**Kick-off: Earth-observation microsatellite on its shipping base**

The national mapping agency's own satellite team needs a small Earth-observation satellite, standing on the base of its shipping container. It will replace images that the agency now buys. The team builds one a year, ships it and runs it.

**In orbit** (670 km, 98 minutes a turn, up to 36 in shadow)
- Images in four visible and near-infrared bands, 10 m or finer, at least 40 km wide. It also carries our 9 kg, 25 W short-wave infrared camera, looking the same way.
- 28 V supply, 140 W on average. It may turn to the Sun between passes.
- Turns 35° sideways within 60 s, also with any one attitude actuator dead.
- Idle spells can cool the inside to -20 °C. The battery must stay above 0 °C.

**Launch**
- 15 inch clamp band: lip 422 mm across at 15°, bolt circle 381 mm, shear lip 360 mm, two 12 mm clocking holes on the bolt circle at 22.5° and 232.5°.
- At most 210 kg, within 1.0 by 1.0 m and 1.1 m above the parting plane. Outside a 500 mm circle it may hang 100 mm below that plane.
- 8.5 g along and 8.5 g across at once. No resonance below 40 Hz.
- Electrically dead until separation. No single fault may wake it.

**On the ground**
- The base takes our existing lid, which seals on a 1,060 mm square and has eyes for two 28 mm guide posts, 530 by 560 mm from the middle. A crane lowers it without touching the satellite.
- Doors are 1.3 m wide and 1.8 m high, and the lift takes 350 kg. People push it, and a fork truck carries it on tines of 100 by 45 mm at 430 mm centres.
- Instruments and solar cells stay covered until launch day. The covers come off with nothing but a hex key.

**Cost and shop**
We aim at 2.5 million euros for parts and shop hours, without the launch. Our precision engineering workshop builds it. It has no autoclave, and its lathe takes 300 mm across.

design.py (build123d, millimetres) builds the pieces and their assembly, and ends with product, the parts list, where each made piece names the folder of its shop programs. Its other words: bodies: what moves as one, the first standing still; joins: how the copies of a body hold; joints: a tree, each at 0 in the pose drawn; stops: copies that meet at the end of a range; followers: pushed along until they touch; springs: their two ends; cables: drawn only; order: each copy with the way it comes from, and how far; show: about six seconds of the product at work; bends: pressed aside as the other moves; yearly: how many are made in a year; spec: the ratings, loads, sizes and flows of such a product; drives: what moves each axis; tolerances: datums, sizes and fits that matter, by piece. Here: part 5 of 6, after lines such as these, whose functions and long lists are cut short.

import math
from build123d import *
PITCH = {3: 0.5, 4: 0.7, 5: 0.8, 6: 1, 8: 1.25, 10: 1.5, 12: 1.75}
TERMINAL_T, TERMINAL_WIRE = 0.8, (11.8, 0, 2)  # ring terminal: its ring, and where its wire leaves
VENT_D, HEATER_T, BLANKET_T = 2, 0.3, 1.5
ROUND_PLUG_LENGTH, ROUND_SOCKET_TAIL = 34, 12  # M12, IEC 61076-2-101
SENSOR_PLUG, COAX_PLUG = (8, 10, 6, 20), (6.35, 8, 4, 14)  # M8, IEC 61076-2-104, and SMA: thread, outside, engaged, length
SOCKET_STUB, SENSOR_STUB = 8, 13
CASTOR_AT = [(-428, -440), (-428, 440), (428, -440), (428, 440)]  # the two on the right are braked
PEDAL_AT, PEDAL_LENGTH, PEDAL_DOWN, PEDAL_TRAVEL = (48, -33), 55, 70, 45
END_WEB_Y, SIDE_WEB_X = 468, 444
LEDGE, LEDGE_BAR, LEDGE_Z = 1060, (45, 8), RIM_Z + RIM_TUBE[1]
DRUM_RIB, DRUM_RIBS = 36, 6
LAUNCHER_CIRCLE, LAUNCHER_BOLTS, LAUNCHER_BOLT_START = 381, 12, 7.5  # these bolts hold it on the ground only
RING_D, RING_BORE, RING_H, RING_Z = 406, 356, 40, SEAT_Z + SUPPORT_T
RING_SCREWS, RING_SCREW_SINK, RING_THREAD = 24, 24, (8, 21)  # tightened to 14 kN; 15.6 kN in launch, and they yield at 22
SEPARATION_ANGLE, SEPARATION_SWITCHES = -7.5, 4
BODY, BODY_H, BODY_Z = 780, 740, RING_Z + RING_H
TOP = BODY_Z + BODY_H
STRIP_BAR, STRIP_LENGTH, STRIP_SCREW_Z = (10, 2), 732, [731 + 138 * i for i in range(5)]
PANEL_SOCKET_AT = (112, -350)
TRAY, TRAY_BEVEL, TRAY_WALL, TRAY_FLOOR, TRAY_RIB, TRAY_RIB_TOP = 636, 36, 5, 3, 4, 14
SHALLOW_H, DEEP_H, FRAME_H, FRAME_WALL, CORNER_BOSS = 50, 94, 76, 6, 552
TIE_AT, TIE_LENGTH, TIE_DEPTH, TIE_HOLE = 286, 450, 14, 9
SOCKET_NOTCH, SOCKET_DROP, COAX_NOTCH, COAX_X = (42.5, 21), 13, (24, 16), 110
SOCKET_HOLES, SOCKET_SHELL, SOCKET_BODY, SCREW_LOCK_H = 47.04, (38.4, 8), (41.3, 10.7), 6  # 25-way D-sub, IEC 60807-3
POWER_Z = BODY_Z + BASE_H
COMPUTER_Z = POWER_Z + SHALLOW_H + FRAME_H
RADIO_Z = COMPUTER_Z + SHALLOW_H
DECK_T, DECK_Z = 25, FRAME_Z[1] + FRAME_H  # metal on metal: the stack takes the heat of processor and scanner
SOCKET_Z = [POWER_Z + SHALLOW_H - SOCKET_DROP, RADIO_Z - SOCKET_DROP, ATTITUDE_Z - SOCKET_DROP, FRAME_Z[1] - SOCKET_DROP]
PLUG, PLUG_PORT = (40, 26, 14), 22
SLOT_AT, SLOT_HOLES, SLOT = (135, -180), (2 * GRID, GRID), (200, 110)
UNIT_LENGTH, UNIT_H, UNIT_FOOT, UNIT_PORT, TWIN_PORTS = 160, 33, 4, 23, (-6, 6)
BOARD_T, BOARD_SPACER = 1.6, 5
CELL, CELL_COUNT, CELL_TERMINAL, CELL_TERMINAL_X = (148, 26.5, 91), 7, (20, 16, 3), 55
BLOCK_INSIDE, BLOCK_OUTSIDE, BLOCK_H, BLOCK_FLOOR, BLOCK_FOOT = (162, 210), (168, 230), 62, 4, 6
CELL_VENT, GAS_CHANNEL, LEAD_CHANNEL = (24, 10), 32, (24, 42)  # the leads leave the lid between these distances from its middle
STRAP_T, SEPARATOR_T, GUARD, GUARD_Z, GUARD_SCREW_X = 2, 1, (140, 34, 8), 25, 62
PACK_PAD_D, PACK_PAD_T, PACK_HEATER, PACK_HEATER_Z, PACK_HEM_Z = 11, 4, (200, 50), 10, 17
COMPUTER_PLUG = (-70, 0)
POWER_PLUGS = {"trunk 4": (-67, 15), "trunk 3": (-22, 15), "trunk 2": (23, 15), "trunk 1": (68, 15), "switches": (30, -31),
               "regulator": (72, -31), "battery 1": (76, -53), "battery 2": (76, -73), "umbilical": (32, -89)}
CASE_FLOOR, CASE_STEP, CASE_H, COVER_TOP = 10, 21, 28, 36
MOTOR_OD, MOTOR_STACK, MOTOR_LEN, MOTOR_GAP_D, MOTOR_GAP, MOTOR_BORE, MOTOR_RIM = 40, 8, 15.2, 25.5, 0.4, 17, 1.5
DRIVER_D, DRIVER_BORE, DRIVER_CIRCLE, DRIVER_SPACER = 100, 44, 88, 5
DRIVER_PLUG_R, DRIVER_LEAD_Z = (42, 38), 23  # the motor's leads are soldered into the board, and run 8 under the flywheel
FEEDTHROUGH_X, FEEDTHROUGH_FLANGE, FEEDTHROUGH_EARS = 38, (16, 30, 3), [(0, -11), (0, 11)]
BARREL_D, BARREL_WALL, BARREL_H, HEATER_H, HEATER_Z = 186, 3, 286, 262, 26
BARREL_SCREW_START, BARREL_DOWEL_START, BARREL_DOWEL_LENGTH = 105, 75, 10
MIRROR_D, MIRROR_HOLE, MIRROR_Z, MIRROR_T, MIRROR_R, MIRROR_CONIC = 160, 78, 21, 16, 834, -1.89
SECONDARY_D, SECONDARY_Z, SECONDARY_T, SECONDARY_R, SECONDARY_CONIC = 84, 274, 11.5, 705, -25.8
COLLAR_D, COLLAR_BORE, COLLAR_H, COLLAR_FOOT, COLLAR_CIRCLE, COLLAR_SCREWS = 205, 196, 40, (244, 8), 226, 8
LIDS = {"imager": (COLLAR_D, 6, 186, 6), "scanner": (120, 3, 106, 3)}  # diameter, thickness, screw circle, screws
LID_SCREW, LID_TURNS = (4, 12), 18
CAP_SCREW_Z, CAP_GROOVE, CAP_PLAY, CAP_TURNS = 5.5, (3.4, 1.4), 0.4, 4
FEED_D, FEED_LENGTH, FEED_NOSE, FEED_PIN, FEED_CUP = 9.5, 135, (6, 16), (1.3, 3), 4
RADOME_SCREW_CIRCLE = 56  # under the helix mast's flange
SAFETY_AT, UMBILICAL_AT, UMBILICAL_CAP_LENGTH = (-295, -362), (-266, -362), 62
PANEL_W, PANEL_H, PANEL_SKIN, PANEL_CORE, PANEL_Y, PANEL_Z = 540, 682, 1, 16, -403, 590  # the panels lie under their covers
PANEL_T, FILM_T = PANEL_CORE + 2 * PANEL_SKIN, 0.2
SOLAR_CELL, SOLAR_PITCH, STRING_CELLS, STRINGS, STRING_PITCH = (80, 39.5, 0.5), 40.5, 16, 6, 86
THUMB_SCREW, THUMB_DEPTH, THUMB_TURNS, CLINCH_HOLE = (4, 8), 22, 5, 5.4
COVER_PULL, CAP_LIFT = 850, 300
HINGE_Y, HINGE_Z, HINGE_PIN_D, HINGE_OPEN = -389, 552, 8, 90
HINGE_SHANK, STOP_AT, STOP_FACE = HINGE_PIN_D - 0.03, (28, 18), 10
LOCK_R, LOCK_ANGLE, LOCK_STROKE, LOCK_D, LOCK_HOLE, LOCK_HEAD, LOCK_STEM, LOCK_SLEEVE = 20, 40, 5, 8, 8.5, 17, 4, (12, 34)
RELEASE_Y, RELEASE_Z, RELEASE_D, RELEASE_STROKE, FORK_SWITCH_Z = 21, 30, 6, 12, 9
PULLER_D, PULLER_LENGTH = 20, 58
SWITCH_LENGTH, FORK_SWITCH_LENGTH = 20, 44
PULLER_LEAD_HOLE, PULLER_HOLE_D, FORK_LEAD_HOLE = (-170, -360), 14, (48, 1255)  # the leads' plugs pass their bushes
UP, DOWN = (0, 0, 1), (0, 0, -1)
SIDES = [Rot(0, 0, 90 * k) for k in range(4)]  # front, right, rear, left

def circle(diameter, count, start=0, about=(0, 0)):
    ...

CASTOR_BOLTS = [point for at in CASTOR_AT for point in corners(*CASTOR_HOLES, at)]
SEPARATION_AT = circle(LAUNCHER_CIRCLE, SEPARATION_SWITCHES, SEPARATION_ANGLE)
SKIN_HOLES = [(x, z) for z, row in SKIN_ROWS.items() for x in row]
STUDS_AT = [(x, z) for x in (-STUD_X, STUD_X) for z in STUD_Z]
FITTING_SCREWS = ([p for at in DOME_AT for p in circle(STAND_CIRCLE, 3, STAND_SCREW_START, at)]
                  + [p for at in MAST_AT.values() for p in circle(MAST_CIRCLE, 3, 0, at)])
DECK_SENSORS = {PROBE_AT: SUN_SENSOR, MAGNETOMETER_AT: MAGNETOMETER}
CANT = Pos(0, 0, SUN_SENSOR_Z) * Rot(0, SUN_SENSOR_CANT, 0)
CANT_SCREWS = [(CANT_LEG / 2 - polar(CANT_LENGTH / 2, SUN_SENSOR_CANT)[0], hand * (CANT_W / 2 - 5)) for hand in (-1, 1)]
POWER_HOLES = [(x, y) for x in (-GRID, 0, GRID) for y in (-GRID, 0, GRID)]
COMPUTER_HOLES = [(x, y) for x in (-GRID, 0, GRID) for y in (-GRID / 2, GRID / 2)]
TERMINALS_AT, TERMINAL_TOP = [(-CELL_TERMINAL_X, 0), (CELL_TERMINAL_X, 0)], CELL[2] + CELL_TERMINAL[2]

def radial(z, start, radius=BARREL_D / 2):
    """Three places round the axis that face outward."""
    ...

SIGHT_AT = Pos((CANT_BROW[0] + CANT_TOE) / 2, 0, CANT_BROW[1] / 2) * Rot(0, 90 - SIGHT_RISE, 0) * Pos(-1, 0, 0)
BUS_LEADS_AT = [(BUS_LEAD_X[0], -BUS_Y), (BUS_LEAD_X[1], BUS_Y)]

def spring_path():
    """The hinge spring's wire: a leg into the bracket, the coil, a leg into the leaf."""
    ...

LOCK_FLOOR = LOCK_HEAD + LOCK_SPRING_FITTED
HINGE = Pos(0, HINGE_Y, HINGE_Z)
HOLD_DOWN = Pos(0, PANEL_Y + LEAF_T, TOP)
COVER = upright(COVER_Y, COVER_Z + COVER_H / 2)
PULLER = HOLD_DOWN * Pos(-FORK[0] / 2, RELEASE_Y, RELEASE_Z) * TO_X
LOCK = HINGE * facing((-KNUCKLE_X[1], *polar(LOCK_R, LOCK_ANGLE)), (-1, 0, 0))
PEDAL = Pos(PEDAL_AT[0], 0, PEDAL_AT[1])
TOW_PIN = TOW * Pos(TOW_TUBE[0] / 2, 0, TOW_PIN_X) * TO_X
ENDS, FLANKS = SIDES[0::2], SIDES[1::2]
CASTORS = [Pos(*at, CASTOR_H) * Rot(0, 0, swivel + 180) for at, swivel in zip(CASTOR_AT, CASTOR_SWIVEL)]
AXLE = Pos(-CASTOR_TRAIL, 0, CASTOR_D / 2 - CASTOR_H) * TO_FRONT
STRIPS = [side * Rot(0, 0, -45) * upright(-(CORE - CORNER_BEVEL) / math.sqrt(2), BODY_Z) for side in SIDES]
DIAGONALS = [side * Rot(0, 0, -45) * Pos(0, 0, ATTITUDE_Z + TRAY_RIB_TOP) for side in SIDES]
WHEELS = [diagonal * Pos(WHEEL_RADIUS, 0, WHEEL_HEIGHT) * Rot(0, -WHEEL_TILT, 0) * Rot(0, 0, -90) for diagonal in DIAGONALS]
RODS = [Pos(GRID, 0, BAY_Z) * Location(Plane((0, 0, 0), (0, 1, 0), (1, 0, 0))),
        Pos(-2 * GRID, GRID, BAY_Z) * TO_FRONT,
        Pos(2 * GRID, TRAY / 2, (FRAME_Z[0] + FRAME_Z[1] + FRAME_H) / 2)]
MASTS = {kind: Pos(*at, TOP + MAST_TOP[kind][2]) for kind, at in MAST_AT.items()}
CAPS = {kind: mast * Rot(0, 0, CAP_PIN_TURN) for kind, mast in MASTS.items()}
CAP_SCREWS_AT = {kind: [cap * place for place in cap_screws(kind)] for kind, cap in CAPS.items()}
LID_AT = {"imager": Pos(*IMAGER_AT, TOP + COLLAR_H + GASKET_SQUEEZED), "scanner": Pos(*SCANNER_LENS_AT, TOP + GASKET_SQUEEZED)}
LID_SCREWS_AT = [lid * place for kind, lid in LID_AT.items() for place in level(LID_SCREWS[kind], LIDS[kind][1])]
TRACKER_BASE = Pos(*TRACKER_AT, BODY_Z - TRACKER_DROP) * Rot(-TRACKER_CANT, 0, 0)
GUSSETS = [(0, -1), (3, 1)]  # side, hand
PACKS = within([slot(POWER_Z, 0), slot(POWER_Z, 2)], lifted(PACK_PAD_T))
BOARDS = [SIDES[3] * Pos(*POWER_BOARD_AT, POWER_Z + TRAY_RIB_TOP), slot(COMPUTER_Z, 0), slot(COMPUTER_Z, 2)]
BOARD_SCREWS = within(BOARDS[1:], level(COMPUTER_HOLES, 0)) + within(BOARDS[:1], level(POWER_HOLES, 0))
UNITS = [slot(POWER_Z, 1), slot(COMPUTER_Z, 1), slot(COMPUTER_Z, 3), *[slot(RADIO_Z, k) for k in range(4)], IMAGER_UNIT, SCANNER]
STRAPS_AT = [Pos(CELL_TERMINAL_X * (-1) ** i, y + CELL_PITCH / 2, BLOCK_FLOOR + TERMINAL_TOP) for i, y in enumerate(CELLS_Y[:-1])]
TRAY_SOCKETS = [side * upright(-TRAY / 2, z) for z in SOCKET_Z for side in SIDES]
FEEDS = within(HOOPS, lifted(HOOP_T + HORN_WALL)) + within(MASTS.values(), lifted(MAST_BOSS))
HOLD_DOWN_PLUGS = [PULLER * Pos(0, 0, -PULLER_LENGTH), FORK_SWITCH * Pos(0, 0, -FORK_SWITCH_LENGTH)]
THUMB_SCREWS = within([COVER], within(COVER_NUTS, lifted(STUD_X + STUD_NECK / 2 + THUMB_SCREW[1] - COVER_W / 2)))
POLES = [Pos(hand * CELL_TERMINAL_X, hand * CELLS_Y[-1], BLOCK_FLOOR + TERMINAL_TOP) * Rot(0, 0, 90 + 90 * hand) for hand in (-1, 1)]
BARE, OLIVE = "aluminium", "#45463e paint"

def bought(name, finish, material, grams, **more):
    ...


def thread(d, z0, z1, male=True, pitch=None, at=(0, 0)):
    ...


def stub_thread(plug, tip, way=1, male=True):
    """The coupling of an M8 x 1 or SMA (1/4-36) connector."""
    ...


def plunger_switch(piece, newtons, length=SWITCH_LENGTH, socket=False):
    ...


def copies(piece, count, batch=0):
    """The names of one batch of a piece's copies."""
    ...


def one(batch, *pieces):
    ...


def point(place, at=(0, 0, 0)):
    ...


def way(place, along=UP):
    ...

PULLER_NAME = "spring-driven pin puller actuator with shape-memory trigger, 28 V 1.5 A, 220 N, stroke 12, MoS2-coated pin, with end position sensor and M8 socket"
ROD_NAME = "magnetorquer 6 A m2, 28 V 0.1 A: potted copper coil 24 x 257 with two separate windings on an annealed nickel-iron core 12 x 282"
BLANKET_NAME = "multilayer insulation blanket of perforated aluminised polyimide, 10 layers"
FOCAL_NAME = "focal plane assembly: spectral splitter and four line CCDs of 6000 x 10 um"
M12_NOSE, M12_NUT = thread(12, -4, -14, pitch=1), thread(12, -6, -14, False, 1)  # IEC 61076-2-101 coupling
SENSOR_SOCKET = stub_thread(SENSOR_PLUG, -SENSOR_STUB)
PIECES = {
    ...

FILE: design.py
    "Safety plug": bought("shorting plug M12 A, 4 pins, remove before flight", "red plastic", "PA6", 14, threads=M12_NUT),
    "Tray socket": bought("D-sub socket, 25 ways, 7.5 A a contact", "gold", "brass", 14),
    "Screw lock": bought("D-sub screw lock M3, hexagon 5 x 6", "nickel", "brass", 1.1, threads=thread(3, 0, -6) + thread(3, SCREW_LOCK_H, 1, False)),
    "Trunk plug": bought("D-sub plug, 25 ways, 7.5 A a contact, in a side-entry hood", "nickel", "zinc", 45),
    "Battery cell": bought("prismatic lithium-ion cell 3.7 V 25 Ah, 148 x 26.5 x 91, M4 terminals", "#2f5fa8 plastic", "aluminium", 710,
                           threads=[t for at in TERMINALS_AT for t in thread(4, TERMINAL_TOP, TERMINAL_TOP - 6, False, at=at)]),
    "Battery guard": bought("battery protection and balancing module 7S, 25.9 V 25 Ah, 20 A, with thermistor", "black plastic", "epoxy", 90),
    "Charge regulator": bought("solar charge regulator, 28 V 12 A", "black anodised aluminium", "aluminium", 1800),
    "Navigation receiver": bought("satellite navigation receiver, 28 V 5 W", "black anodised aluminium", "aluminium", 700),
    "X-band transmitter": bought("X-band transmitter 30 Mbit/s, 28 V 40 W", "gold", "aluminium", 1100),
    "S-band transceiver": bought("S-band transceiver with two antenna ports, 28 V 12 W", "gold", "aluminium", 900),
    "Image processor": bought("image processor with mass memory and thermal control, 28 V 60 W", "black anodised aluminium", "aluminium", 3600),
    "Infrared scanner": bought("short-wave infrared camera with lens, 28 V 25 W", "black anodised aluminium", "aluminium", 9000),
    "Rate sensor": bought("three-axis fibre-optic gyro, 28 V 5 W", "black anodised aluminium", "aluminium", 750),
    "Star tracker": bought("star tracker with baffle, 28 V 2 W", "black anodised aluminium", "aluminium", 650, threads=stub_thread(SENSOR_PLUG, SOCKET_STUB, -1)),
    "Magnetometer": bought("three-axis fluxgate magnetometer, 28 V 1 W", "#1c1416 paint", "aluminium", 190, threads=SENSOR_SOCKET),
    "Sun sensor": bought("digital sun sensor, 28 V 0.3 W", BARE, "aluminium", 45, threads=SENSOR_SOCKET),
    "Plasma probe": bought("plasma probe, 28 V 0.5 W", BARE, "aluminium", 60, threads=SENSOR_SOCKET),
    "Torque rod core": bought(ROD_NAME, "nickel", "annealed nickel-iron", 262),
    "Torque rod coil": bought(ROD_NAME, "copper", "copper", 520),
    "Barrel heater": bought("aluminised polyimide foil heater 28 V 40 W, 585 x 262, with thermistor, thermostat and thermal fuse", BARE, "polyimide", 72),
    "Battery heater": bought("polyimide foil heater 28 V 10 W, 200 x 50, with thermostat (on at 10 C, off at 20 C) and thermal fuse", "#c8862a plastic", "polyimide", 5),
    "Barrel blanket": bought(f"{BLANKET_NAME}, 600 x 262", "gold", "polyimide", 70, flexible=True),
    "Focal blanket": bought(f"{BLANKET_NAME}, 315 x 96", "gold", "polyimide", 14, flexible=True),
    "Battery blanket": bought(f"{BLANKET_NAME}, sewn to a hood", "gold", "polyimide", 50, flexible=True),
    "Primary mirror": bought(f"concave hyperbolic primary mirror {MIRROR_D}, R {MIRROR_R}, conic {MIRROR_CONIC}, low-expansion glass", "chrome", "glass", 710),
    "Secondary mirror": bought(f"convex hyperbolic secondary mirror {SECONDARY_D}, R {SECONDARY_R}, conic {SECONDARY_CONIC}, low-expansion glass", "chrome", "glass", 152),
    "Field lens": bought("plano-concave corrector lens 72, R 152, fused silica", "clear", "glass", 55),
    "Corrector lens": bought("plano-convex corrector lens 68, R 230, fused silica", "clear", "glass", 54),
    "Detector carrier": bought(FOCAL_NAME, "white", "ceramic", 35),
    "Spectral splitter": bought(FOCAL_NAME, "clear", "glass", 146),
    "Line detector": bought(FOCAL_NAME, "gold", "ceramic", 9),
    "Honeycomb": bought("vented aluminium honeycomb core, 16 thick, 50 kg/m3, cut to size", BARE, "aluminium", 285),
    "Wall core": bought("vented aluminium honeycomb core, 10 thick, 50 kg/m3, cut to size", BARE, "aluminium", 245),
    "Insulating film": bought("black polyimide film 0.2, cut to size", "#2b2a2b plastic", "polyimide", 105),
    "Cell string": bought("solar cell string: 16 GaAs cells 80 x 40 with cover glass, 38 V 0.5 A", "#141c3c plastic", "glass", 62),
    "Pin puller": bought(PULLER_NAME, "stainless steel", "stainless steel", 85, threads=thread(12, 0, 9, pitch=1) + stub_thread(SENSOR_PLUG, -PULLER_LENGTH)),
    "Release pin": bought(PULLER_NAME, "stainless steel", "stainless steel", 11),
    **plunger_switch("Separation switch", 8),
    **plunger_switch("Hinge switch", 3),
    **plunger_switch("Fork switch", 8, FORK_SWITCH_LENGTH, socket=True),
}

BODIES, JOINTS, JOINS, STOPS, FOLLOWERS, SPRINGS, DRIVES, BENDS = {"frame": []}, [], [], [], [], [], [], []


def joint(name, kind, members, place, axis=UP, on="frame", **more):
    BODIES[name] = members
    JOINTS.append({"name": name, "type": kind, "on": on, "moves": name, "at": point(place), "axis": way(place, axis), **more})


def join(how, pieces, to):
    JOINS.extend([piece, to, how] for piece in pieces)


def castor_parts(k):
    parts = ("plate", "fork", "hub", "tyre")
    return one(k, *[f"Castor {part}" for part in parts]) if k < 2 else one(k - 2, *[f"Braked castor {part}" for part in parts], "Brake pedal")


for k, side in enumerate(SIDES):
    n, hinge, hold_down, lock = k + 1, side * HINGE, side * HOLD_DOWN, side * LOCK
    leaf, lug, film, front, core, back, cover = one(k, "Hinge leaf", "Hold-down lug", "Insulating film", "Front sheet", "Honeycomb", "Back sheet", "Cover")
    screws = {f"cover screw {2 * k + i + 1}": side * place for i, place in enumerate(THUMB_SCREWS)}
    undone = dict.fromkeys(screws, 360 * THUMB_TURNS)
    joint(f"cover {n}", "slide", [cover, *one(k, "Upright rib", "Cross rib", "Cover knob"), *copies("Cover nut", 2, k)], side * COVER,
          range=[0, COVER_PULL], comes_out=True, after=undone)
    for (name, place), screw in zip(screws.items(), copies("Cover screw", 2, k)):
        joint(name, "screw", [screw], place, on=f"cover {n}", pitch=PITCH[THUMB_SCREW[0]], range=[0, 360 * THUMB_TURNS])
    joint(f"release {n}", "slide", one(k, "Release pin"), side * PULLER, DOWN, range=[0, RELEASE_STROKE])
    joint(f"panel {n}", "hinge", [leaf, lug, film, front, core, back, *copies("Panel insert", 2, k), *copies("Cell string", STRINGS, k), *copies("Bus strip", 2, k),
                                  *copies("Panel bush", 2, k), *copies("Hinge bush", 2, k), *copies("Leaf screw", 4, k), *copies("Lug screw", 4, k),
                                  *copies("Leaf dowel", 2, k), *copies("Lug dowel", 2, k), f"Seat screw-{n}"],
          hinge, (1, 0, 0), range=[0, HINGE_OPEN], after={**undone, f"cover {n}": COVER_PULL, f"release {n}": RELEASE_STROKE}, holds_by=[f"Release pin-{n}", lug])
    joint(f"lock {n}", "slide", one(k, "Lock pin", "Lock pin clip", "Lock knob"), lock, DOWN, range=[0, LOCK_STROKE])
    joint(f"open switch {n}", "slide", one(k, "Hinge switch pin"), hinge * Pos(*STOP_AT, STOP_FACE), UP, range=[0, 2])
    joint(f"stowed switch {n}", "slide", one(k, "Fork switch pin"), hold_down * Pos(0, 0, FORK_SWITCH_Z), (0, -1, 0), range=[0, 2])
    joint(f"wheel {n}", "hinge", [*one(k, "Wheel shaft", "Wheel rotor", "Flywheel"), *copies("Flywheel screw", 3, k), *copies("Trim screw", 2, k),
                                  *copies("Bearing inner ring", 2, k)], WHEELS[k])
    joint(f"castor swivel {n}", "hinge", castor_parts(k)[1:2], CASTORS[k])
    joint(f"castor wheel {n}", "hinge", castor_parts(k)[2:4], CASTORS[k] * AXLE, on=f"castor swivel {n}")
    STOPS += [{"joint": f"panel {n}", "at": HINGE_OPEN, "between": [leaf, f"Stop bolt-{n}"]}, {"joint": f"panel {n}", "at": 0, "between": one(k, "Seat screw", "Hold-down fork")}]
    FOLLOWERS += [{"joint": f"lock {n}", "between": [f"Lock pin-{n}", leaf], "toward": 1},
                  {"joint": f"open switch {n}", "between": [f"Hinge switch pin-{n}", leaf], "toward": -1},
                  {"joint": f"stowed switch {n}", "between": [f"Fork switch pin-{n}", lug], "toward": 1}]
    legs = spring_path()
    SPRINGS.append({"copy": f"Hinge spring-{n}", "from": ["frame", point(hinge, legs[0] @ 0)], "to": [f"panel {n}", point(hinge, legs[-1] @ 1)]})
    SPRINGS.append({"copy": f"Lock spring-{n}", "from": ["frame", point(lock, (0, 0, LOCK_FLOOR))], "to": [f"lock {n}", point(lock, (0, 0, LOCK_HEAD))]})
    DRIVES += [{"joint": f"wheel {n}", "by": one(k, "Wheel stator", "Wheel rotor"), "rated": 0.04, "peak": 0.07, "speed": 36000},
               # Under 240 N the pin needs 60 N, with a friction of 0.1 in its bushes and 0.15 on the coated lug; three times that is 180 N
               {"joint": f"release {n}", "by": one(k, "Pin puller", "Release pin"), "rated": 220, "peak": 220, "speed": 100}]
    BENDS += [[snubber, back] for snubber in copies("Snubber", 4, k)]
    join("weld", one(k, "Upright rib", "Cross rib", "Cover knob"), cover)  # TIG stitches
    join("glue", [core, *copies("Panel insert", 2, k)], back)  # film adhesive, on anodised and primed faces
    join("glue", [core, *copies("Panel insert", 2, k), film], front)
    join("glue", copies("Cell string", STRINGS, k) + copies("Bus strip", 2, k), film)
    for strip in copies("Bus strip", 2, k):
        join("solder", copies("Cell string", STRINGS, k), strip)
    join("glue", one(k, "Skin", "Wall liner"), f"Wall core-{n}")
    join("press", copies("Hinge bush", 2, k), leaf)
    join("press", copies("Release bush", 2, k), f"Hold-down fork-{n}")
    for dowel, insert in zip(("Leaf dowel", "Lug dowel"), copies("Panel insert", 2, k)):
        join("press", copies(dowel, 2, k), insert)
    join("glue", one(k, "Seat screw"), lug)  # thread lock
    join("glue", one(k, "Wheel stator"), f"Wheel case-{n}")
    join("glue", one(k, "Wheel rotor"), f"Wheel shaft-{n}")
    join("press", copies("Bearing inner ring", 2, k), f"Wheel shaft-{n}")
    join("solder", one(k, "Wheel socket"), f"Wheel driver-{n}")
    join("glue", one(k, "Wheel socket"), f"Wheel case-{n}")  # sealant
    join("glue", copies("Flywheel screw", 3, k), f"Wheel shaft-{n}")  # thread lock
    join("glue", copies("Trim screw", 2, k), f"Flywheel-{n}")
    join("glue", one(k, "Lock knob"), f"Lock pin-{n}")
    join("press", copies("Cover nut", 2, k), cover)
    join("glue", one(k, "Tie nut"), f"Tie rod-{n}")
    join("glue", one(k, "Hinge switch", "Lock sleeve", "Stop bolt"), f"Hinge bracket-{n}")  # threads locked once they are set
    join("glue", one(k, "Fork switch"), f"Hold-down fork-{n}")
    join("glue", one(k, "Skin bush") + copies("Snubber", 4, k), f"Skin-{n}")  # with silicone
    join("glue", one(k, "Deck bush"), "Upper deck-1")
    join("glue", copies("Panel bush", 2, k), core)
    join("weld", one(k, "Rim tube"), "Floor plate-1")
    join("weld", one(k, "Seal ledge"), f"Rim tube-{n}")
    join("glue", ["Lid seal-1"], f"Seal ledge-{n}")


def screwed_on(name, members, place, screws, d, turns, **how):
    """A lid or cap that is lifted off by hand once its screws, given as (copy, place), are undone."""
    names = [f"{name} screw {i + 1}" for i in range(len(screws))]
    joint(name, "slide", members, place, range=[0, CAP_LIFT], comes_out=True, holds_by="hand", after=dict.fromkeys(names, 360 * turns))
    for screw, (copy, seat) in zip(names, screws):
        joint(screw, "screw", [copy], seat, pitch=PITCH[d], range=[0, 360 * turns], **how)
        UNDONE[screw] = 360 * turns


UNDONE, MAST_WINDINGS = {}, ["Telemetry winding-1", "Mast winding-1", "Telemetry winding-2"]
lid_screws = list(zip(copies("Lid screw", len(LID_SCREWS_AT)), LID_SCREWS_AT))
for kind, lid, gasket, its in (("imager", "Lid", "Lid gasket-1", slice(LIDS["imager"][3])), ("scanner", "Scanner lid", "Scanner gasket-1", slice(LIDS["imager"][3], None))):
    screwed_on(lid.lower(), [f"{lid}-1", gasket], LID_AT[kind], lid_screws[its], LID_SCREW[0], LID_TURNS, comes_out=True)
    join("glue", [gasket], f"{lid}-1")  # with silicone
short_screws = copies("Cap screw", 5)
for k, (kind, screws) in enumerate(zip(MASTS, (["Long cap screw-1"], short_screws[:-1], short_screws[-1:]))):
    name = kind.capitalize()
    screwed_on(f"{kind} cap", [f"{name} cap-1"] + ["Cap handle-1"] * (kind == "command"), MASTS[kind], list(zip(screws, CAP_SCREWS_AT[kind])), 3, CAP_TURNS, on=f"{kind} cap")
    join("glue", [f"{name} mast-1", MAST_WINDINGS[k]], f"{name} radiator-1")
for winding, line in zip(copies("Horn winding", 2) + MAST_WINDINGS, copies("Feed line", len(FEEDS))):
    join("solder", [winding], line)
STACK = ["Base plate-1", "Shallow tray-1", "Interface frame-1", "Shallow tray-2", "Shallow tray-3", "Deep tray-1", "Interface frame-2"]
for k, layer in enumerate(STACK):
    join("press", copies("Stack dowel", 2, k), layer)

join("weld", copies("End web", 2) + copies("Side web", 2) + copies("Web rib", 12), "Sole plate-1")
join("weld", copies("End web", 2) + copies("Side web", 2) + copies("Fork tube", 2) + ["Floor doubler-1"], "Floor plate-1")
join("weld", copies("Cross web", 2), "Floor doubler-1")
join("weld", ["Tow socket-1"], "Side web-2")
join("weld", ["Tow ring-1"], "Tow socket-1")
join("weld", ["Support foot-1", "Support table-1"], "Support column-1")
join("weld", ["Support table-1", "Support seat-1", *copies("Support rib", DRUM_RIBS)], "Support drum-1")
join("glue", ["Cap handle-1"], "Command cap-1")  # thread lock
join("glue", ["Sensor sight-1"], "Sensor bracket-1")
join("glue", ["Primary mirror-1", "Field lens-1", "Corrector lens-1"], "Baffle-1")  # elastic silicone bonds
join("glue", ["Secondary mirror-1"], "Mirror holder-1")
join("glue", ["Barrel heater-1"], "Barrel-1")
join("glue", ["Barrel blanket-1"], "Barrel heater-1")  # blankets are taped on
join("glue", ["Focal blanket-1"], "Focal housing-1")
join("press", copies("Barrel dowel", 6), "Barrel-1")
join("glue", copies("Centring screw", 3), "Spider-1")
join("press", copies("Guide pin", 2), "Support seat-1")
join("glue", ["Corner jack-1"], "Ball radiator-1")  # its pin, with silver epoxy, which also keeps ball and insulator from unscrewing
join("glue", copies("Gutter bush", 2), "Base plate-1")
join("glue", ["Detector carrier-1"], "Focal housing-1")
join("press", copies("Imager dowel", 2), "Instrument deck-1")
join("glue", copies("Separation switch", SEPARATION_SWITCHES), "Launcher ring-1")
join("glue", copies("Tray bush", SEPARATION_SWITCHES), "Shallow tray-1")
join("glue", ["Imager bush-1"], "Instrument deck-1")
for k in range(2):
    join("weld", ["Floor doubler-1", *copies("Cross web", 2)], f"Fork tube-{k + 1}")
    join("press", one(k, "Neck strut"), f"Antenna neck-{k + 1}")
    join("weld", one(k, "Post socket"), f"Rim tube-{2 * k + 1}")
    join("weld", one(k, "Lid pin"), f"Seal ledge-{4 - 2 * k}")
    join("glue", one(k, "Post tip"), f"Guide post-{k + 1}")
    join("glue", one(k, "Dome"), f"Antenna hoop-{k + 1}")
    fork, pedal = one(k, "Braked castor fork", "Brake pedal")
    joint(f"brake {k + 1}", "hinge", [pedal], CASTORS[k + 2] * PEDAL, (0, -1, 0), on=f"castor swivel {k + 3}", range=[0, PEDAL_TRAVEL], holds_by=[pedal, fork])
    cells = copies("Battery cell", CELL_COUNT, k)
    join("glue", cells + copies("Pressure plate", 2, k) + copies("Battery heater", 2, k), f"Battery block-{k + 1}")
    join("glue", one(k, "Battery blanket"), f"Battery lid-{k + 1}")
    for separator, cell in zip(copies("Cell separator", CELL_COUNT + 1, k), cells + cells[-1:]):
        join("glue", [separator], cell)
for k in range(3):
    join("glue", copies("Torque rod clamp", 2, k), f"Torque rod core-{k + 1}")


def put(names, direction=UP, travel=60, place=Location()):
    return {"put": [names] if isinstance(names, str) else names, "from": way(place, direction), "travel": travel}


def thread_in(names, *moves, place=Location()):
    """Several straight moves, from its place outward."""
    return {"put": [names] if isinstance(names, str) else names, "path": [way(place, move) for move in moves]}


def each(names, *how):
    return [put(name, *how) for name in names]


def group(name, steps, *how):
    return [{"group": name, "steps": steps}, put(f"@{name}", *how)]


OUT, IN, LEFT, RIGHT = (0, -1, 0), (0, 1, 0), (-1, 0, 0), (1, 0, 0)


def base_steps():
    steps = [put("Sole plate-1"), put(copies("Side web", 2)), put(copies("End web", 2)), put(copies("Web rib", 12)), put(copies("Fork tube", 2), UP, 120),
             put(copies("Cross web", 2), UP, 120), put("Floor doubler-1"), put("Tow socket-1", LEFT), put("Tow ring-1", OUT),
             put("Floor plate-1"), *each(copies("Rim tube", 4), UP, 120), *each(copies("Seal ledge", 4)),
             put(copies("Lid pin", 2)), *[put(f"Post socket-{k + 1}", OUT, 60, ENDS[k]) for k in range(2)], put("Lid seal-1"),
             put("Tow pin-1", OUT, 140), put("Tow pin clip-1", LEFT, 30, TOW_PIN)]
    steps += [put(castor_parts(k), DOWN) for k in range(4)]
    for i, (x, y) in enumerate(CASTOR_BOLTS):
        swivel, across, along = CASTOR_AT[i // 4], math.copysign(60, x), math.copysign(60, y)
        to_window = [(-across, -along, 0), (0, 0, -220)]
        bolt_way = [(across, 0, 0)] if abs(x) > SIDE_WEB_X else [(0, along, 0)] if abs(y) > END_WEB_Y else to_window
        steps += [thread_in(f"Castor nut-{i + 1}", (0, 0, -1), (2.2 * (x - swivel[0]), 2.2 * (y - swivel[1]), 0), (0, 0, -170)),
                  thread_in(f"Castor bolt-{i + 1}", (0, 0, 21), *bolt_way)]
    support = [put("Support foot-1"), put("Support column-1"), put("Support table-1"), put("Support drum-1"), put(copies("Support rib", DRUM_RIBS)), put("Support seat-1"),
               put(copies("Guide pin", 2))]
    return steps + group("support", support, UP, 150) + [put(copies("Support washer", 4), DOWN), put(copies("Support bolt", 4), DOWN),
                                                          *each(one(1, "Earth terminal", "Earth screw"))]


def plate_steps():
    steps = [put("Base plate-1"), put("Launcher ring-1", DOWN), put(copies("Ring screw", RING_SCREWS) + copies("Gutter bush", 2), DOWN)]
    steps += [put(one(k, "Separation switch", "Separation switch pin"), DOWN, 40) for k in range(SEPARATION_SWITCHES)]
    for k, side in enumerate(SIDES):
        steps += [put(f"Hinge bracket-{k + 1}", DOWN), put(copies("Bracket screw", 4, k) + one(k, "Stop bolt"), DOWN, 40),
                  put(one(k, "Hinge switch", "Hinge switch pin"), DOWN, 40)]
    for k, side in enumerate(SIDES):
        steps += [put(f"Corner post-{k + 1}"), put(f"Post foot screw-{k + 1}", DOWN, 40)]
    tracker = [put("Star tracker-1"), put("Sensor plug-5", UP, 20, TRACKER_BASE)]
    steps += [put(copies("Tracker wedge", 2), DOWN), put(copies("Wedge screw", 4), DOWN, 90), *group("star tracker", tracker, DOWN, 60, TRACKER_BASE),
              *each([copies("Tracker screw", 4), "Tracker cap-1"], DOWN, 80, TRACKER_BASE), put("Tracker cap screw-1", RIGHT, 15),
              *each([["Sun sensor-2", *copies("Navigation antenna", 2)], copies("Sensor screw", 6, 1)], DOWN, 30), put(["Sensor plug-4", *copies("Coaxial plug", 2, 3)]),
              *each(one(0, "Earth terminal", "Earth screw"), DOWN, 20),
              *each([["Safety socket-1", "Umbilical socket-1", *copies("Panel socket", 4)], ["Safety plug-1", "Umbilical plug-1"]], DOWN, 30)]
    bolts = [thread_in(f"Launcher bolt-{i + 1}", (0, 0, -84), (x, y, 0)) for i, (x, y) in enumerate(circle(LEDGE, LAUNCHER_BOLTS, LAUNCHER_BOLT_START))]
    return group("base plate", steps, UP, 100) + bolts


def socket_steps(tray):
    return [put(names, OUT, 30, side) for k, side in enumerate(SIDES)
            for names in (f"Tray socket-{4 * tray + k + 1}", copies("Screw lock", 2, 4 * tray + k))]


def plug_steps():
    return [put(names, OUT, 40, SIDES[i % 4]) for i in range(len(TRAY_SOCKETS)) for names in (one(i, "Trunk plug"), copies("Plug screw", 2, i))]


def unit_steps(name, batch):
    return [put(name), put(copies("Unit screw", 4, batch), UP, 25)]


def board_steps(name, holes, batch):
    spacers, screws = (copies(piece, len(BOARD_SCREWS))[batch * len(COMPUTER_HOLES):][:len(holes)] for piece in ("Board spacer", "Board screw"))
    return [put(spacers), put(name), put(screws, UP, 25)]


def pack_steps(k):
    plates, (first, *separators), screws = copies("Pressure plate", 2, k), copies("Cell separator", CELL_COUNT + 1, k), copies("Pressure screw", 4, k)
    stack = [plates[0], first, *[name for pair in zip(copies("Battery cell", CELL_COUNT, k), separators) for name in pair], plates[1]]
    steps = [put(f"Battery block-{k + 1}"), *group(f"cells {k + 1}", each(stack, IN, 20, PACKS[k])), put(screws[:2], OUT, 20, PACKS[k]), put(screws[2:], IN, 20, PACKS[k]),
             put(copies("Cell strap", CELL_COUNT - 1, k)), put(copies("Strap screw", 2 * (CELL_COUNT - 1), k)),
             put(f"Battery guard-{k + 1}", IN, 20, PACKS[k]), put(copies("Guard screw", 2, k), IN, 20, PACKS[k]),
             *[put(heater, hand, 30, PACKS[k]) for heater, hand in zip(copies("Battery heater", 2, k), (RIGHT, LEFT))],
             put(copies("Pole terminal", 2, k)), put(copies("Pole screw", 2, k)), put(f"Battery lid-{k + 1}"), put(copies("Battery lid screw", 4, k))]
    return [put(copies("Battery pad", 4, k)), *group(f"battery {k + 1}", steps),
            *each([copies("Battery pad", 4, k + 2), copies("Battery washer", 4, k), copies("Battery screw", 4, k), f"Battery blanket-{k + 1}"], UP, 110)]


def wheel_steps(k):
    def axial(names, direction=UP, travel=70):
        return put(names, direction, travel, WHEELS[k])

    n, (inner, outer) = k + 1, (copies(ring, 2, k) for ring in ("Bearing inner ring", "Bearing outer ring"))
    rotor = [axial(f"Wheel shaft-{n}"), axial(f"Wheel rotor-{n}", DOWN), axial([inner[0], outer[0]], DOWN), axial(f"Flywheel-{n}"),
             axial(copies("Flywheel screw", 3, k)), axial([inner[1], outer[1]]), *map(axial, copies("Trim screw", 2, k), (UP, DOWN))]
    cover = [axial(f"Wheel cover-{n}"), axial(f"Wheel seal-{n}", DOWN), axial(f"Wave washer-{n}", DOWN), axial(f"Thrust ring-{n}", DOWN)]
    steps = [axial(f"Wheel case-{n}"), axial(f"Wheel socket-{n}", DOWN), axial(copies("Wheel socket screw", 2, k), DOWN),
             axial(f"Wheel stator-{n}"), axial(copies("Driver spacer", 3, k)), axial(f"Wheel driver-{n}"),
             axial(copies("Driver screw", 3, k)), *group(f"rotor {n}", rotor, UP, 70, WHEELS[k]), *group(f"wheel cover {n}", cover, UP, 70, WHEELS[k]),
             axial(copies("Wheel cover screw", 6, k)), axial(f"Wheel plug-{n}", DOWN)]
    return [put(copies("Wheel cheek", 2, k), UP, 120), put(copies("Cheek screw", 4, k), UP, 120), *group(f"reaction wheel {n}", steps, UP, 70, WHEELS[k]),
            axial(copies("Wheel screw", 4, k), UP, 55)]


def rod_steps(k):
    clamps = copies("Torque rod clamp", 2, k)
    steps = [put(one(k, "Torque rod core", "Torque rod coil")), put(clamps[0], DOWN, 30, RODS[k]), put(clamps[1], UP, 30, RODS[k])]
    return group(f"torque rod {k + 1}", steps, IN, 40, RODS[k]) + [put(copies("Clamp screw", 4, k), IN, 25, RODS[k])]

def imager_steps():
    def from_round(piece, start, rows):
        return [put(copies(piece, 3 * rows)[i::3], UP, 15, place) for i, place in enumerate(radial(0, start))]

    spider = [put("Mirror holder-1"), put("Secondary mirror-1", DOWN, 80), put(copies("Focus compensator", 3)), put("Spider-1"),
              put(copies("Holder washer", 3)), put(copies("Holder screw", 3)), *from_round("Centring screw", BARREL_SCREW_START, 1)]
    detectors = [put("Focal housing-1"), put(["Detector carrier-1", "Spectral splitter-1", *copies("Line detector", 4)], UP, 110)]
    steps = [put("Mirror cell-1"), put("Baffle-1"), put(copies("Baffle screw", 3), DOWN), put("Corrector lens-1", DOWN), put("Field lens-1", DOWN),
             put("Primary mirror-1", UP, 160), put("Barrel-1", UP, 160), put("Barrel heater-1", UP, BARREL_H), *group("spider", spider, UP, 100),
             *from_round("Barrel dowel", BARREL_DOWEL_START, 2), *from_round("Barrel screw", BARREL_SCREW_START, 2),
             put("Focus shim-1", DOWN), *group("focal plane", detectors, DOWN), *each([copies("Focal housing screw", 3), "Focal blanket-1"], DOWN, 110)]
    return [put(copies("Imager dowel", 2) + copies("Insulating pad", 3)), *group("imager", steps, UP, 130), put(copies("Imager screw", 3), UP, 320),
            {"put": ["Barrel blanket-1"], "in_place": "wound"}]


def stack_steps():
    power = [put("Shallow tray-1"), put(copies("Tray bush", SEPARATION_SWITCHES)), *socket_steps(0), *pack_steps(0), *pack_steps(1), *unit_steps("Charge regulator-1", 0), *board_steps("Power board-1", POWER_HOLES, 2)]
    computer = [put("Shallow tray-2"), *socket_steps(1), *board_steps("Computer board-1", COMPUTER_HOLES, 0), *board_steps("Computer board-2", COMPUTER_HOLES, 1),
                *unit_steps("Navigation receiver-1", 1), *unit_steps("Navigation receiver-2", 2)]
    radios = ["X-band transmitter-1", "S-band transceiver-1", "S-band transceiver-2", "X-band transmitter-2"]
    radio = [put("Shallow tray-3"), *socket_steps(2), *[step for k, name in enumerate(radios) for step in unit_steps(name, 3 + k)]]
    attitude = [put("Deep tray-1"), *socket_steps(3), put("Rate sensor-1", UP, 100), put(copies("Rate sensor screw", 4), UP, 100),
                *[step for k in range(4) for step in wheel_steps(k)]]
    layers = [group("power tray", power), [put("Interface frame-1", UP, 80)], group("computer tray", computer), group("radio tray", radio),
              group("attitude tray", attitude), [put("Interface frame-2", UP, 80)], [put("Instrument deck-1")]]
    return [*[step for k, layer in enumerate(layers) for step in (put(copies("Stack dowel", 2, k), UP, 20), *layer)],
            put(copies("Tie rod", 4), UP, TIE_LENGTH), put(["Imager bush-1", *copies("Tie washer", 4)]), put(copies("Tie nut", 4)),
            *rod_steps(0), *rod_steps(1), *rod_steps(2), *unit_steps("Image processor-1", 7), *unit_steps("Infrared scanner-1", 8), *imager_steps(),
            *plug_steps()]


def deck_steps():
    steps = [put("Upper deck-1"), put("Collar-1"), put(copies("Collar screw", COLLAR_SCREWS) + copies("Deck bush", 4)),
             put(["Magnetometer-1", "Sensor bracket-1", "Plasma probe-1"]), put(copies("Sensor screw", 6)[2:]),
             put(copies("Fitting screw", len(FITTING_SCREWS + CANT_SCREWS))[len(FITTING_SCREWS):], DOWN),
             *each(["Sun sensor-1", copies("Sensor screw", 2)], UP, 30, CANT), put("Sensor plug-1", DOWN, 30, CANT), put("Sensor sight-1", UP, 15, SIGHT_AT)]
    for k in range(2):
        steps += [put(f"Antenna stand-{k + 1}"), put(copies("Fitting screw", 3, k), DOWN), *group(f"neck {k + 1}", each(one(k, "Antenna neck", "Neck strut"))),
                  put(copies("Neck bolt", 3, k), UP, 18)]
    for k, kind in enumerate(MASTS):
        antenna = [put(f"{kind.capitalize()} mast-1"), put(f"Feed line-{k + 3}", DOWN, FEED_LENGTH), put(MAST_WINDINGS[k]), put(f"{kind.capitalize()} radiator-1", UP, 80)]
        antenna += [thread_in(screw, (0, 0, -20), (*out, 0)) for screw, out in zip(copies("Radiator screw", 3), circle(RADOME_SCREW_CIRCLE, 3))] * (kind == "helix")
        steps += [*group(f"{kind} antenna", antenna), put(copies("Fitting screw", 3, k + 2), DOWN)]
    for k, side in enumerate(SIDES):
        fork = [put(f"Hold-down fork-{k + 1}"), *[put(bush, hand, 25, side) for bush, hand in zip(copies("Release bush", 2, k), (LEFT, RIGHT))]]
        steps += [*group(f"fork {k + 1}", fork), put(copies("Fork washer", 2, k)), put(copies("Fork screw", 2, k)), put(one(k, "Fork switch", "Fork switch pin"), OUT, 40, side)]
    steps = group("upper deck", steps, UP, 120) + [put(copies("Post head screw", 4))]
    for k in range(2):
        horn = [put(f"Antenna horn-{k + 1}"), put(f"Feed line-{k + 1}", DOWN, 30), put(f"Horn winding-{k + 1}")]
        steps += [put(f"Antenna hoop-{k + 1}"), *group(f"horn {k + 1}", horn, UP, FEED_LENGTH + 5), *each(one(k, "Dome", "Antenna stay")),
                  put(f"Stay nut-{k + 1}", DOWN, 20), put(one(k, "Stay screw", "Dome screw"))]
    return steps + [put(copies("Coaxial plug", len(FEEDS)) + copies("Sensor plug", 1 + len(DECK_SENSORS))[1:], DOWN, 15)]  # through the open sides


def side_steps(k):
    def local(names, direction, travel=60):
        return put(names, direction, travel, SIDES[k])

    n = k + 1
    skin = [local(f"Skin-{n}", OUT), local(copies("Cover stud", len(STUDS_AT), k) + copies("Snubber", 4, k) + one(k, "Skin bush"), OUT),
            local(copies("Stud nut", len(STUDS_AT), k), IN), local(f"Wall core-{n}", IN), local(f"Wall liner-{n}", IN)]
    panel = [local(f"Back sheet-{n}", OUT), local(f"Honeycomb-{n}", OUT), local(copies("Panel insert", 2, k), OUT), local(f"Front sheet-{n}", OUT),
             local(f"Insulating film-{n}", OUT), local(copies("Cell string", STRINGS, k), OUT), local(copies("Bus strip", 2, k), OUT),
             local(one(k, "Hinge leaf", "Hold-down lug") + copies("Panel bush", 2, k), IN),
             local(copies("Leaf screw", 4, k) + copies("Lug screw", 4, k), IN), local(copies("Leaf dowel", 2, k) + copies("Lug dowel", 2, k), IN),
             *[local(bush, hand) for bush, hand in zip(copies("Hinge bush", 2, k), (LEFT, RIGHT))]]
    spring = [local(f"Hinge spring-{n}", OUT), local(f"Spring arbor-{n}", LEFT)]
    lock = [*each(one(k, "Lock sleeve", "Lock spring", "Lock pin"), DOWN, 50, SIDES[k] * LOCK), put(f"Lock pin clip-{n}", LEFT, 20, SIDES[k] * LOCK),
            put(f"Lock knob-{n}", UP, 20, SIDES[k] * LOCK)]
    gusset = [local(f"Corner gusset-{i + 1}", OUT) for i, (side, _) in enumerate(GUSSETS) if side == k]
    return [*group(f"skin {n}", skin, OUT, 60, SIDES[k]), *gusset, local(copies("Skin screw", len(SKIN_HOLES), k), OUT, 20),
            *group(f"spring {n}", spring, OUT, 70, SIDES[k]), *group(f"solar panel {n}", panel, OUT, 80, SIDES[k]),
            local(f"Hinge pin-{n}", LEFT, 115), local(f"Hinge pin clip-{n}", DOWN, 20), *group(f"lock {n}", lock, LEFT, 30, SIDES[k]),
            local(one(k, "Pin puller", "Release pin"), LEFT, 45), *[local(plug, way_out, 10) for plug, way_out in zip(copies("Hold-down plug", 2, k), (LEFT, IN))],
            local(f"Seat screw-{n}", OUT, 20), local(f"Panel plug-{n}", DOWN, 20)]


def closing_steps():
    steps = [put(names, UP, 30, strip) for k, strip in enumerate(STRIPS) for names in (f"Corner strip-{k + 1}", copies("Strip screw", len(STRIP_SCREW_Z), k))]
    for k, side in enumerate(SIDES):
        parts = [put(name, OUT, 30, side) for name in one(k, "Cover", "Cross rib", "Upright rib", "Cover knob")]
        screws = [put(one(2 * k + i, "Cover nut", "Cover screw"), hand, 20, side) for i, hand in enumerate((LEFT, RIGHT))]
        steps += group(f"red cover {k + 1}", parts, OUT, 60, side) + screws
    corner = [put("Dish bracket-1"), put("Dish-1", DOWN), *each(["Corner jack-1", copies("Corner jack screw", 4), "Coaxial plug-6"], UP, 40),
              *each(["Feed insulator-1", "Ball radiator-1"], DOWN)]
    steps += [{"group": "corner antenna", "steps": corner}, thread_in("@corner antenna", (0, 0, -22), (-280, -280, 0)), put("Dish screw-1", OUT, 25), put("Dish screw-2", LEFT, 25)]
    for lid, gasket in (("Lid", "Lid gasket-1"), ("Scanner lid", "Scanner gasket-1")):
        steps += group(lid.lower(), [put(f"{lid}-1"), put(gasket, DOWN)])
    steps += [put(copies("Lid screw", len(LID_SCREWS_AT)), UP, 20)]
    steps += group("command cap", [put("Command cap-1"), put("Cap handle-1", RIGHT, 20, CAPS["command"])], UP, 130) + [put(["Helix cap-1", "Telemetry cap-1"], UP, 130)]
    steps += [put(screw, UP, 20, place) for screw, place in zip(["Long cap screw-1", *short_screws], sum(CAP_SCREWS_AT.values(), []))]
    steps += [put(copies("Guide post", 2)), put(copies("Post tip", 2))]
    return steps + [put(f"Post set screw-{k + 1}", RIGHT, 20, ENDS[k]) for k in range(2)]


def cable(d, finish, points, place=Location(), first_on=None):
    """Straight runs through the points, joined by bends of a little over three diameters."""
    spots = [Vector(point(place, p)) for p in points]
    runs = [(b - a).normalized() for a, b in zip(spots, spots[1:])]
    stations = [(spots[0], runs[0])]
    for corner, before, after in zip(spots[1:], runs, runs[1:]):
        reach = 3.4 * d * math.tan(math.radians(before.get_angle(after)) / 2)
        stations += [(corner - before * reach, before), (corner + after * reach, after)]
    stations.append((spots[-1], runs[-1]))
    return {"d": d, "finish": finish, "through": [[first_on or "frame", [round(v, 2) for v in p], [round(v, 4) for v in heading]] for p, heading in stations]}


LOOM, COAX, POWER_LEAD = "white plastic", "#b08a5a plastic", "red plastic"
PORT_Y = -TRAY / 2 - PLUG_PORT
FEED_Z, TRUNK_TOP, SOCKET_BACK = SOCKET_Z[0] - PLUG[2] / 2, SOCKET_Z[3] + PLUG[2] / 2, 8 - TRAY / 2


def from_socket(at, x, height, side):
    """From a socket in the base plate to the power tray's plug."""
    return cable(3.5, POWER_LEAD, [(*at, BODY_Z + ROUND_SOCKET_TAIL), (*at, height), (x, PORT_Y, height), (x, PORT_Y, FEED_Z)], side)


def tail(place, plug, beyond=0):
    """Where a plug's cable leaves it."""
    return point(place, (0, 0, -plug[3] - beyond))


def side_cables(k):
    side, gap, n = SIDES[k], PANEL_Y + 6.9, k + 1
    cables = [cable(8, LOOM, [(0, PORT_Y, low + PLUG[2] / 2), (0, PORT_Y, high - PLUG[2] / 2)], side) for low, high in zip(SOCKET_Z, SOCKET_Z[1:])]
    for i, (x, y) in enumerate(BUS_LEADS_AT):  # the panel's two leads, with their loop under the hinge; each takes two contacts of the plug
        z, rise, plug = PANEL_Z + PANEL_H / 2 + y, PANEL_SOCKET_AT[0] - 1.5 + 3 * i, BODY_Z - ROUND_PLUG_LENGTH
        on_panel = cable(2, (POWER_LEAD, "black plastic")[i], [(x, PANEL_Y - PANEL_T - FILM_T, z), (x, gap, z), (x, gap, PANEL_Z)], side, f"panel {n}")
        on_frame = cable(2, "", [(rise, -368, plug - 14), (rise, PANEL_SOCKET_AT[1], plug - 14), (rise, PANEL_SOCKET_AT[1], plug)], side)
        cables.append({**on_panel, "through": on_panel["through"] + on_frame["through"]})
    cables.append(from_socket(PANEL_SOCKET_AT, 14, FEED_Z - 20, side))
    switch = (STOP_AT[0], HINGE_Y + STOP_AT[1])
    cables.append(cable(2.5, LOOM, [(*switch, HINGE_Z + STOP_FACE + 2 + SWITCH_LENGTH), (*switch, FEED_Z - 12), (4, PORT_Y, FEED_Z - 12), (4, PORT_Y, FEED_Z)], side))
    puller, sensor = (tail(place, SENSOR_PLUG) for place in HOLD_DOWN_PLUGS)
    cables.append(cable(5, LOOM, [(-14, PORT_Y, TRUNK_TOP), (-14, PORT_Y, DECK_Z), (*PULLER_LEAD_HOLE, 1120), (*PULLER_LEAD_HOLE, TOP + 56),
                                  (puller[0] - 22, *puller[1:]), puller], side))
    x, z = FORK_LEAD_HOLE
    cables.append(cable(4.5, LOOM, [sensor, (0, -311, sensor[2]), (12, -311, TOP + 58), (x, gap, TOP + 58), (x, gap, z), (x, -350, z), (14, PORT_Y, 1100), (14, PORT_Y, TRUNK_TOP)], side))
    for z in SOCKET_Z[1:3]:
        lane = [(0, SOCKET_BACK, z), (0, SLOT_AT[1], z)]
        plug = point(Pos(*SLOT_AT, z), (*COMPUTER_PLUG, 0))
        to_board = [plug, (*plug[:2], COMPUTER_Z + TRAY_RIB_TOP + BOARD_SPACER + BOARD_T)]
        cables.append(cable(4, LOOM, lane + (to_board if z < RADIO_Z and k % 2 == 0 else [(SLOT_AT[0] - UNIT_LENGTH / 2 - 8, SLOT_AT[1], z)]), side))
    behind = [point(WHEELS[k], (FEEDTHROUGH_X, 0, z)) for z in (-34, -66)]
    past_cheek = [point(DIAGONALS[k], (288, y, 30)) for y in (-FEEDTHROUGH_X, -110)]
    cables.append(cable(4, LOOM, behind + past_cheek + [point(side, (0, y, SOCKET_Z[3])) for y in (-265, SOCKET_BACK)]))
    for hand, finish, plug in zip((1, -1), (POWER_LEAD, LOOM), DRIVER_PLUG_R):  # phases and Hall sensors
        cables.append(cable(1.5, finish, [(0, hand * 16, MOTOR_STACK + 4.8), (0, hand * 16, DRIVER_LEAD_Z), (0, hand * plug, DRIVER_LEAD_Z),
                                          (0, hand * plug, CASE_FLOOR + DRIVER_SPACER + BOARD_T)], WHEELS[k]))
    return cables


def power_cables():
    def to_board(d, finish, plug, points, height, lane=-50):
        end = point(BOARDS[0], (*POWER_PLUGS[plug], BOARD_SPACER + BOARD_T))
        return cable(d, finish, [*points, (lane, end[1], height), (*end[:2], height), end])

    def to_guard(d, finish, start, lane, height, pack):
        """Along a channel of the lid, and down the pack's end."""
        x, y = math.copysign(lane, start[0]), (BLOCK_OUTSIDE[1] + GUARD[2]) / 2
        return cable(d, finish, [start, (x, start[1], height), (x, y, height), (x, y, GUARD_Z + GUARD[1] / 2)], pack)

    z, under_hem = SOCKET_Z[0], PACK_HEM_Z - 4
    cables = [to_board(5, LOOM, f"trunk {k + 1}", [point(SIDES[k], (0, y, z)) for y in (SOCKET_BACK, end)], height)
              for k, (end, height) in enumerate(((-250, z + 4), (-40, z + 18), (-40, z + 28), (0, z + 8)))]
    for k, pack in enumerate(PACKS):
        lead = [(0, BLOCK_OUTSIDE[1] / 2 + GUARD[2], under_hem), (0, 150, under_hem), (-115, 150, 60)]
        cables.append(to_board(5, POWER_LEAD, f"battery {k + 1}", [point(pack, p) for p in lead], z + 48 + 12 * k))
        for hand in (-1, 1):
            lead = [(hand * x, y, under_hem) for x, y in ((BLOCK_OUTSIDE[0] / 2 + HEATER_T, 90), (94, 90), (94, 135))] + [(-120, 140, 40)]
            cables.append(to_board(2, POWER_LEAD, f"trunk {3 * k + 1}", [point(pack, p) for p in lead], z + 24 + hand))
        for pole, finish in zip(POLES, ("black plastic", POWER_LEAD)):
            wire = point(pole, TERMINAL_WIRE)
            cables.append(to_guard(3, finish, wire, LEAD_CHANNEL[0] + 6, wire[2], pack))
        for i, strap in enumerate(STRAPS_AT):  # balancing leads
            edge = point(strap, (-(-1) ** i * CELL_TERMINAL[1] / 2, 0, STRAP_T / 2))
            cables.append(to_guard(1, LOOM, edge, LEAD_CHANNEL[1] - 8 + i, BLOCK_FLOOR + CELL[2] + 2, pack))
    for k, at in enumerate(SEPARATION_AT):
        lead = [(*at, RING_Z + 2 + SWITCH_LENGTH), (*at, z + 12)] + [(0, -30, z + 12)] * (k < 3)
        cables.append(to_board(3, LOOM, "switches", lead, z + 12))
    cables.append(to_board(5, POWER_LEAD, "regulator", [point(UNITS[0], (x, y, UNIT_PORT + up)) for x, y, up in ((-88, 0, 0), (-115, 0, 0), (-115, 100, 38))], z + 38))
    notch = POWER_Z + SHALLOW_H - COAX_NOTCH[1] / 2  # the safety plug's and the umbilical's leads enter the tray at its left notch
    for d, at, off in ((3, SAFETY_AT, 2.5), (4.5, UMBILICAL_AT, -2.5)):
        lead = [(*at, BODY_Z + ROUND_SOCKET_TAIL), *[(*p, notch) for p in (at, (-335 - off, -315), (-335 - off, off - COAX_X), (-290, off - COAX_X))]]
        cables.append(to_board(d, LOOM, "umbilical", lead, notch, off - 260))
    return cables


def coax(tray_z, k, riser, points, port=0):
    x, z = COAX_X + port, tray_z + TRAY_RIB_TOP + UNIT_PORT + 4
    lead = [(x, SLOT_AT[1] - SLOT[1] / 2 - 10, z), (x, riser, z), (x, riser, points[0][2])]
    return cable(4, COAX, [point(SIDES[k], p) for p in lead] + points)


def to_trunk(k, x, points, height):
    return cable(3, LOOM, points + [point(SIDES[k], (x, PORT_Y, z)) for z in (height, TRUNK_TOP)])


def to_computer(k, points):
    low = SOCKET_Z[1] - PLUG[2] / 2
    return cable(3, LOOM, [*points, (*points[-1][:2], low - 20), *[point(SIDES[k], (-14, PORT_Y, z)) for z in (low - 20, low)]])
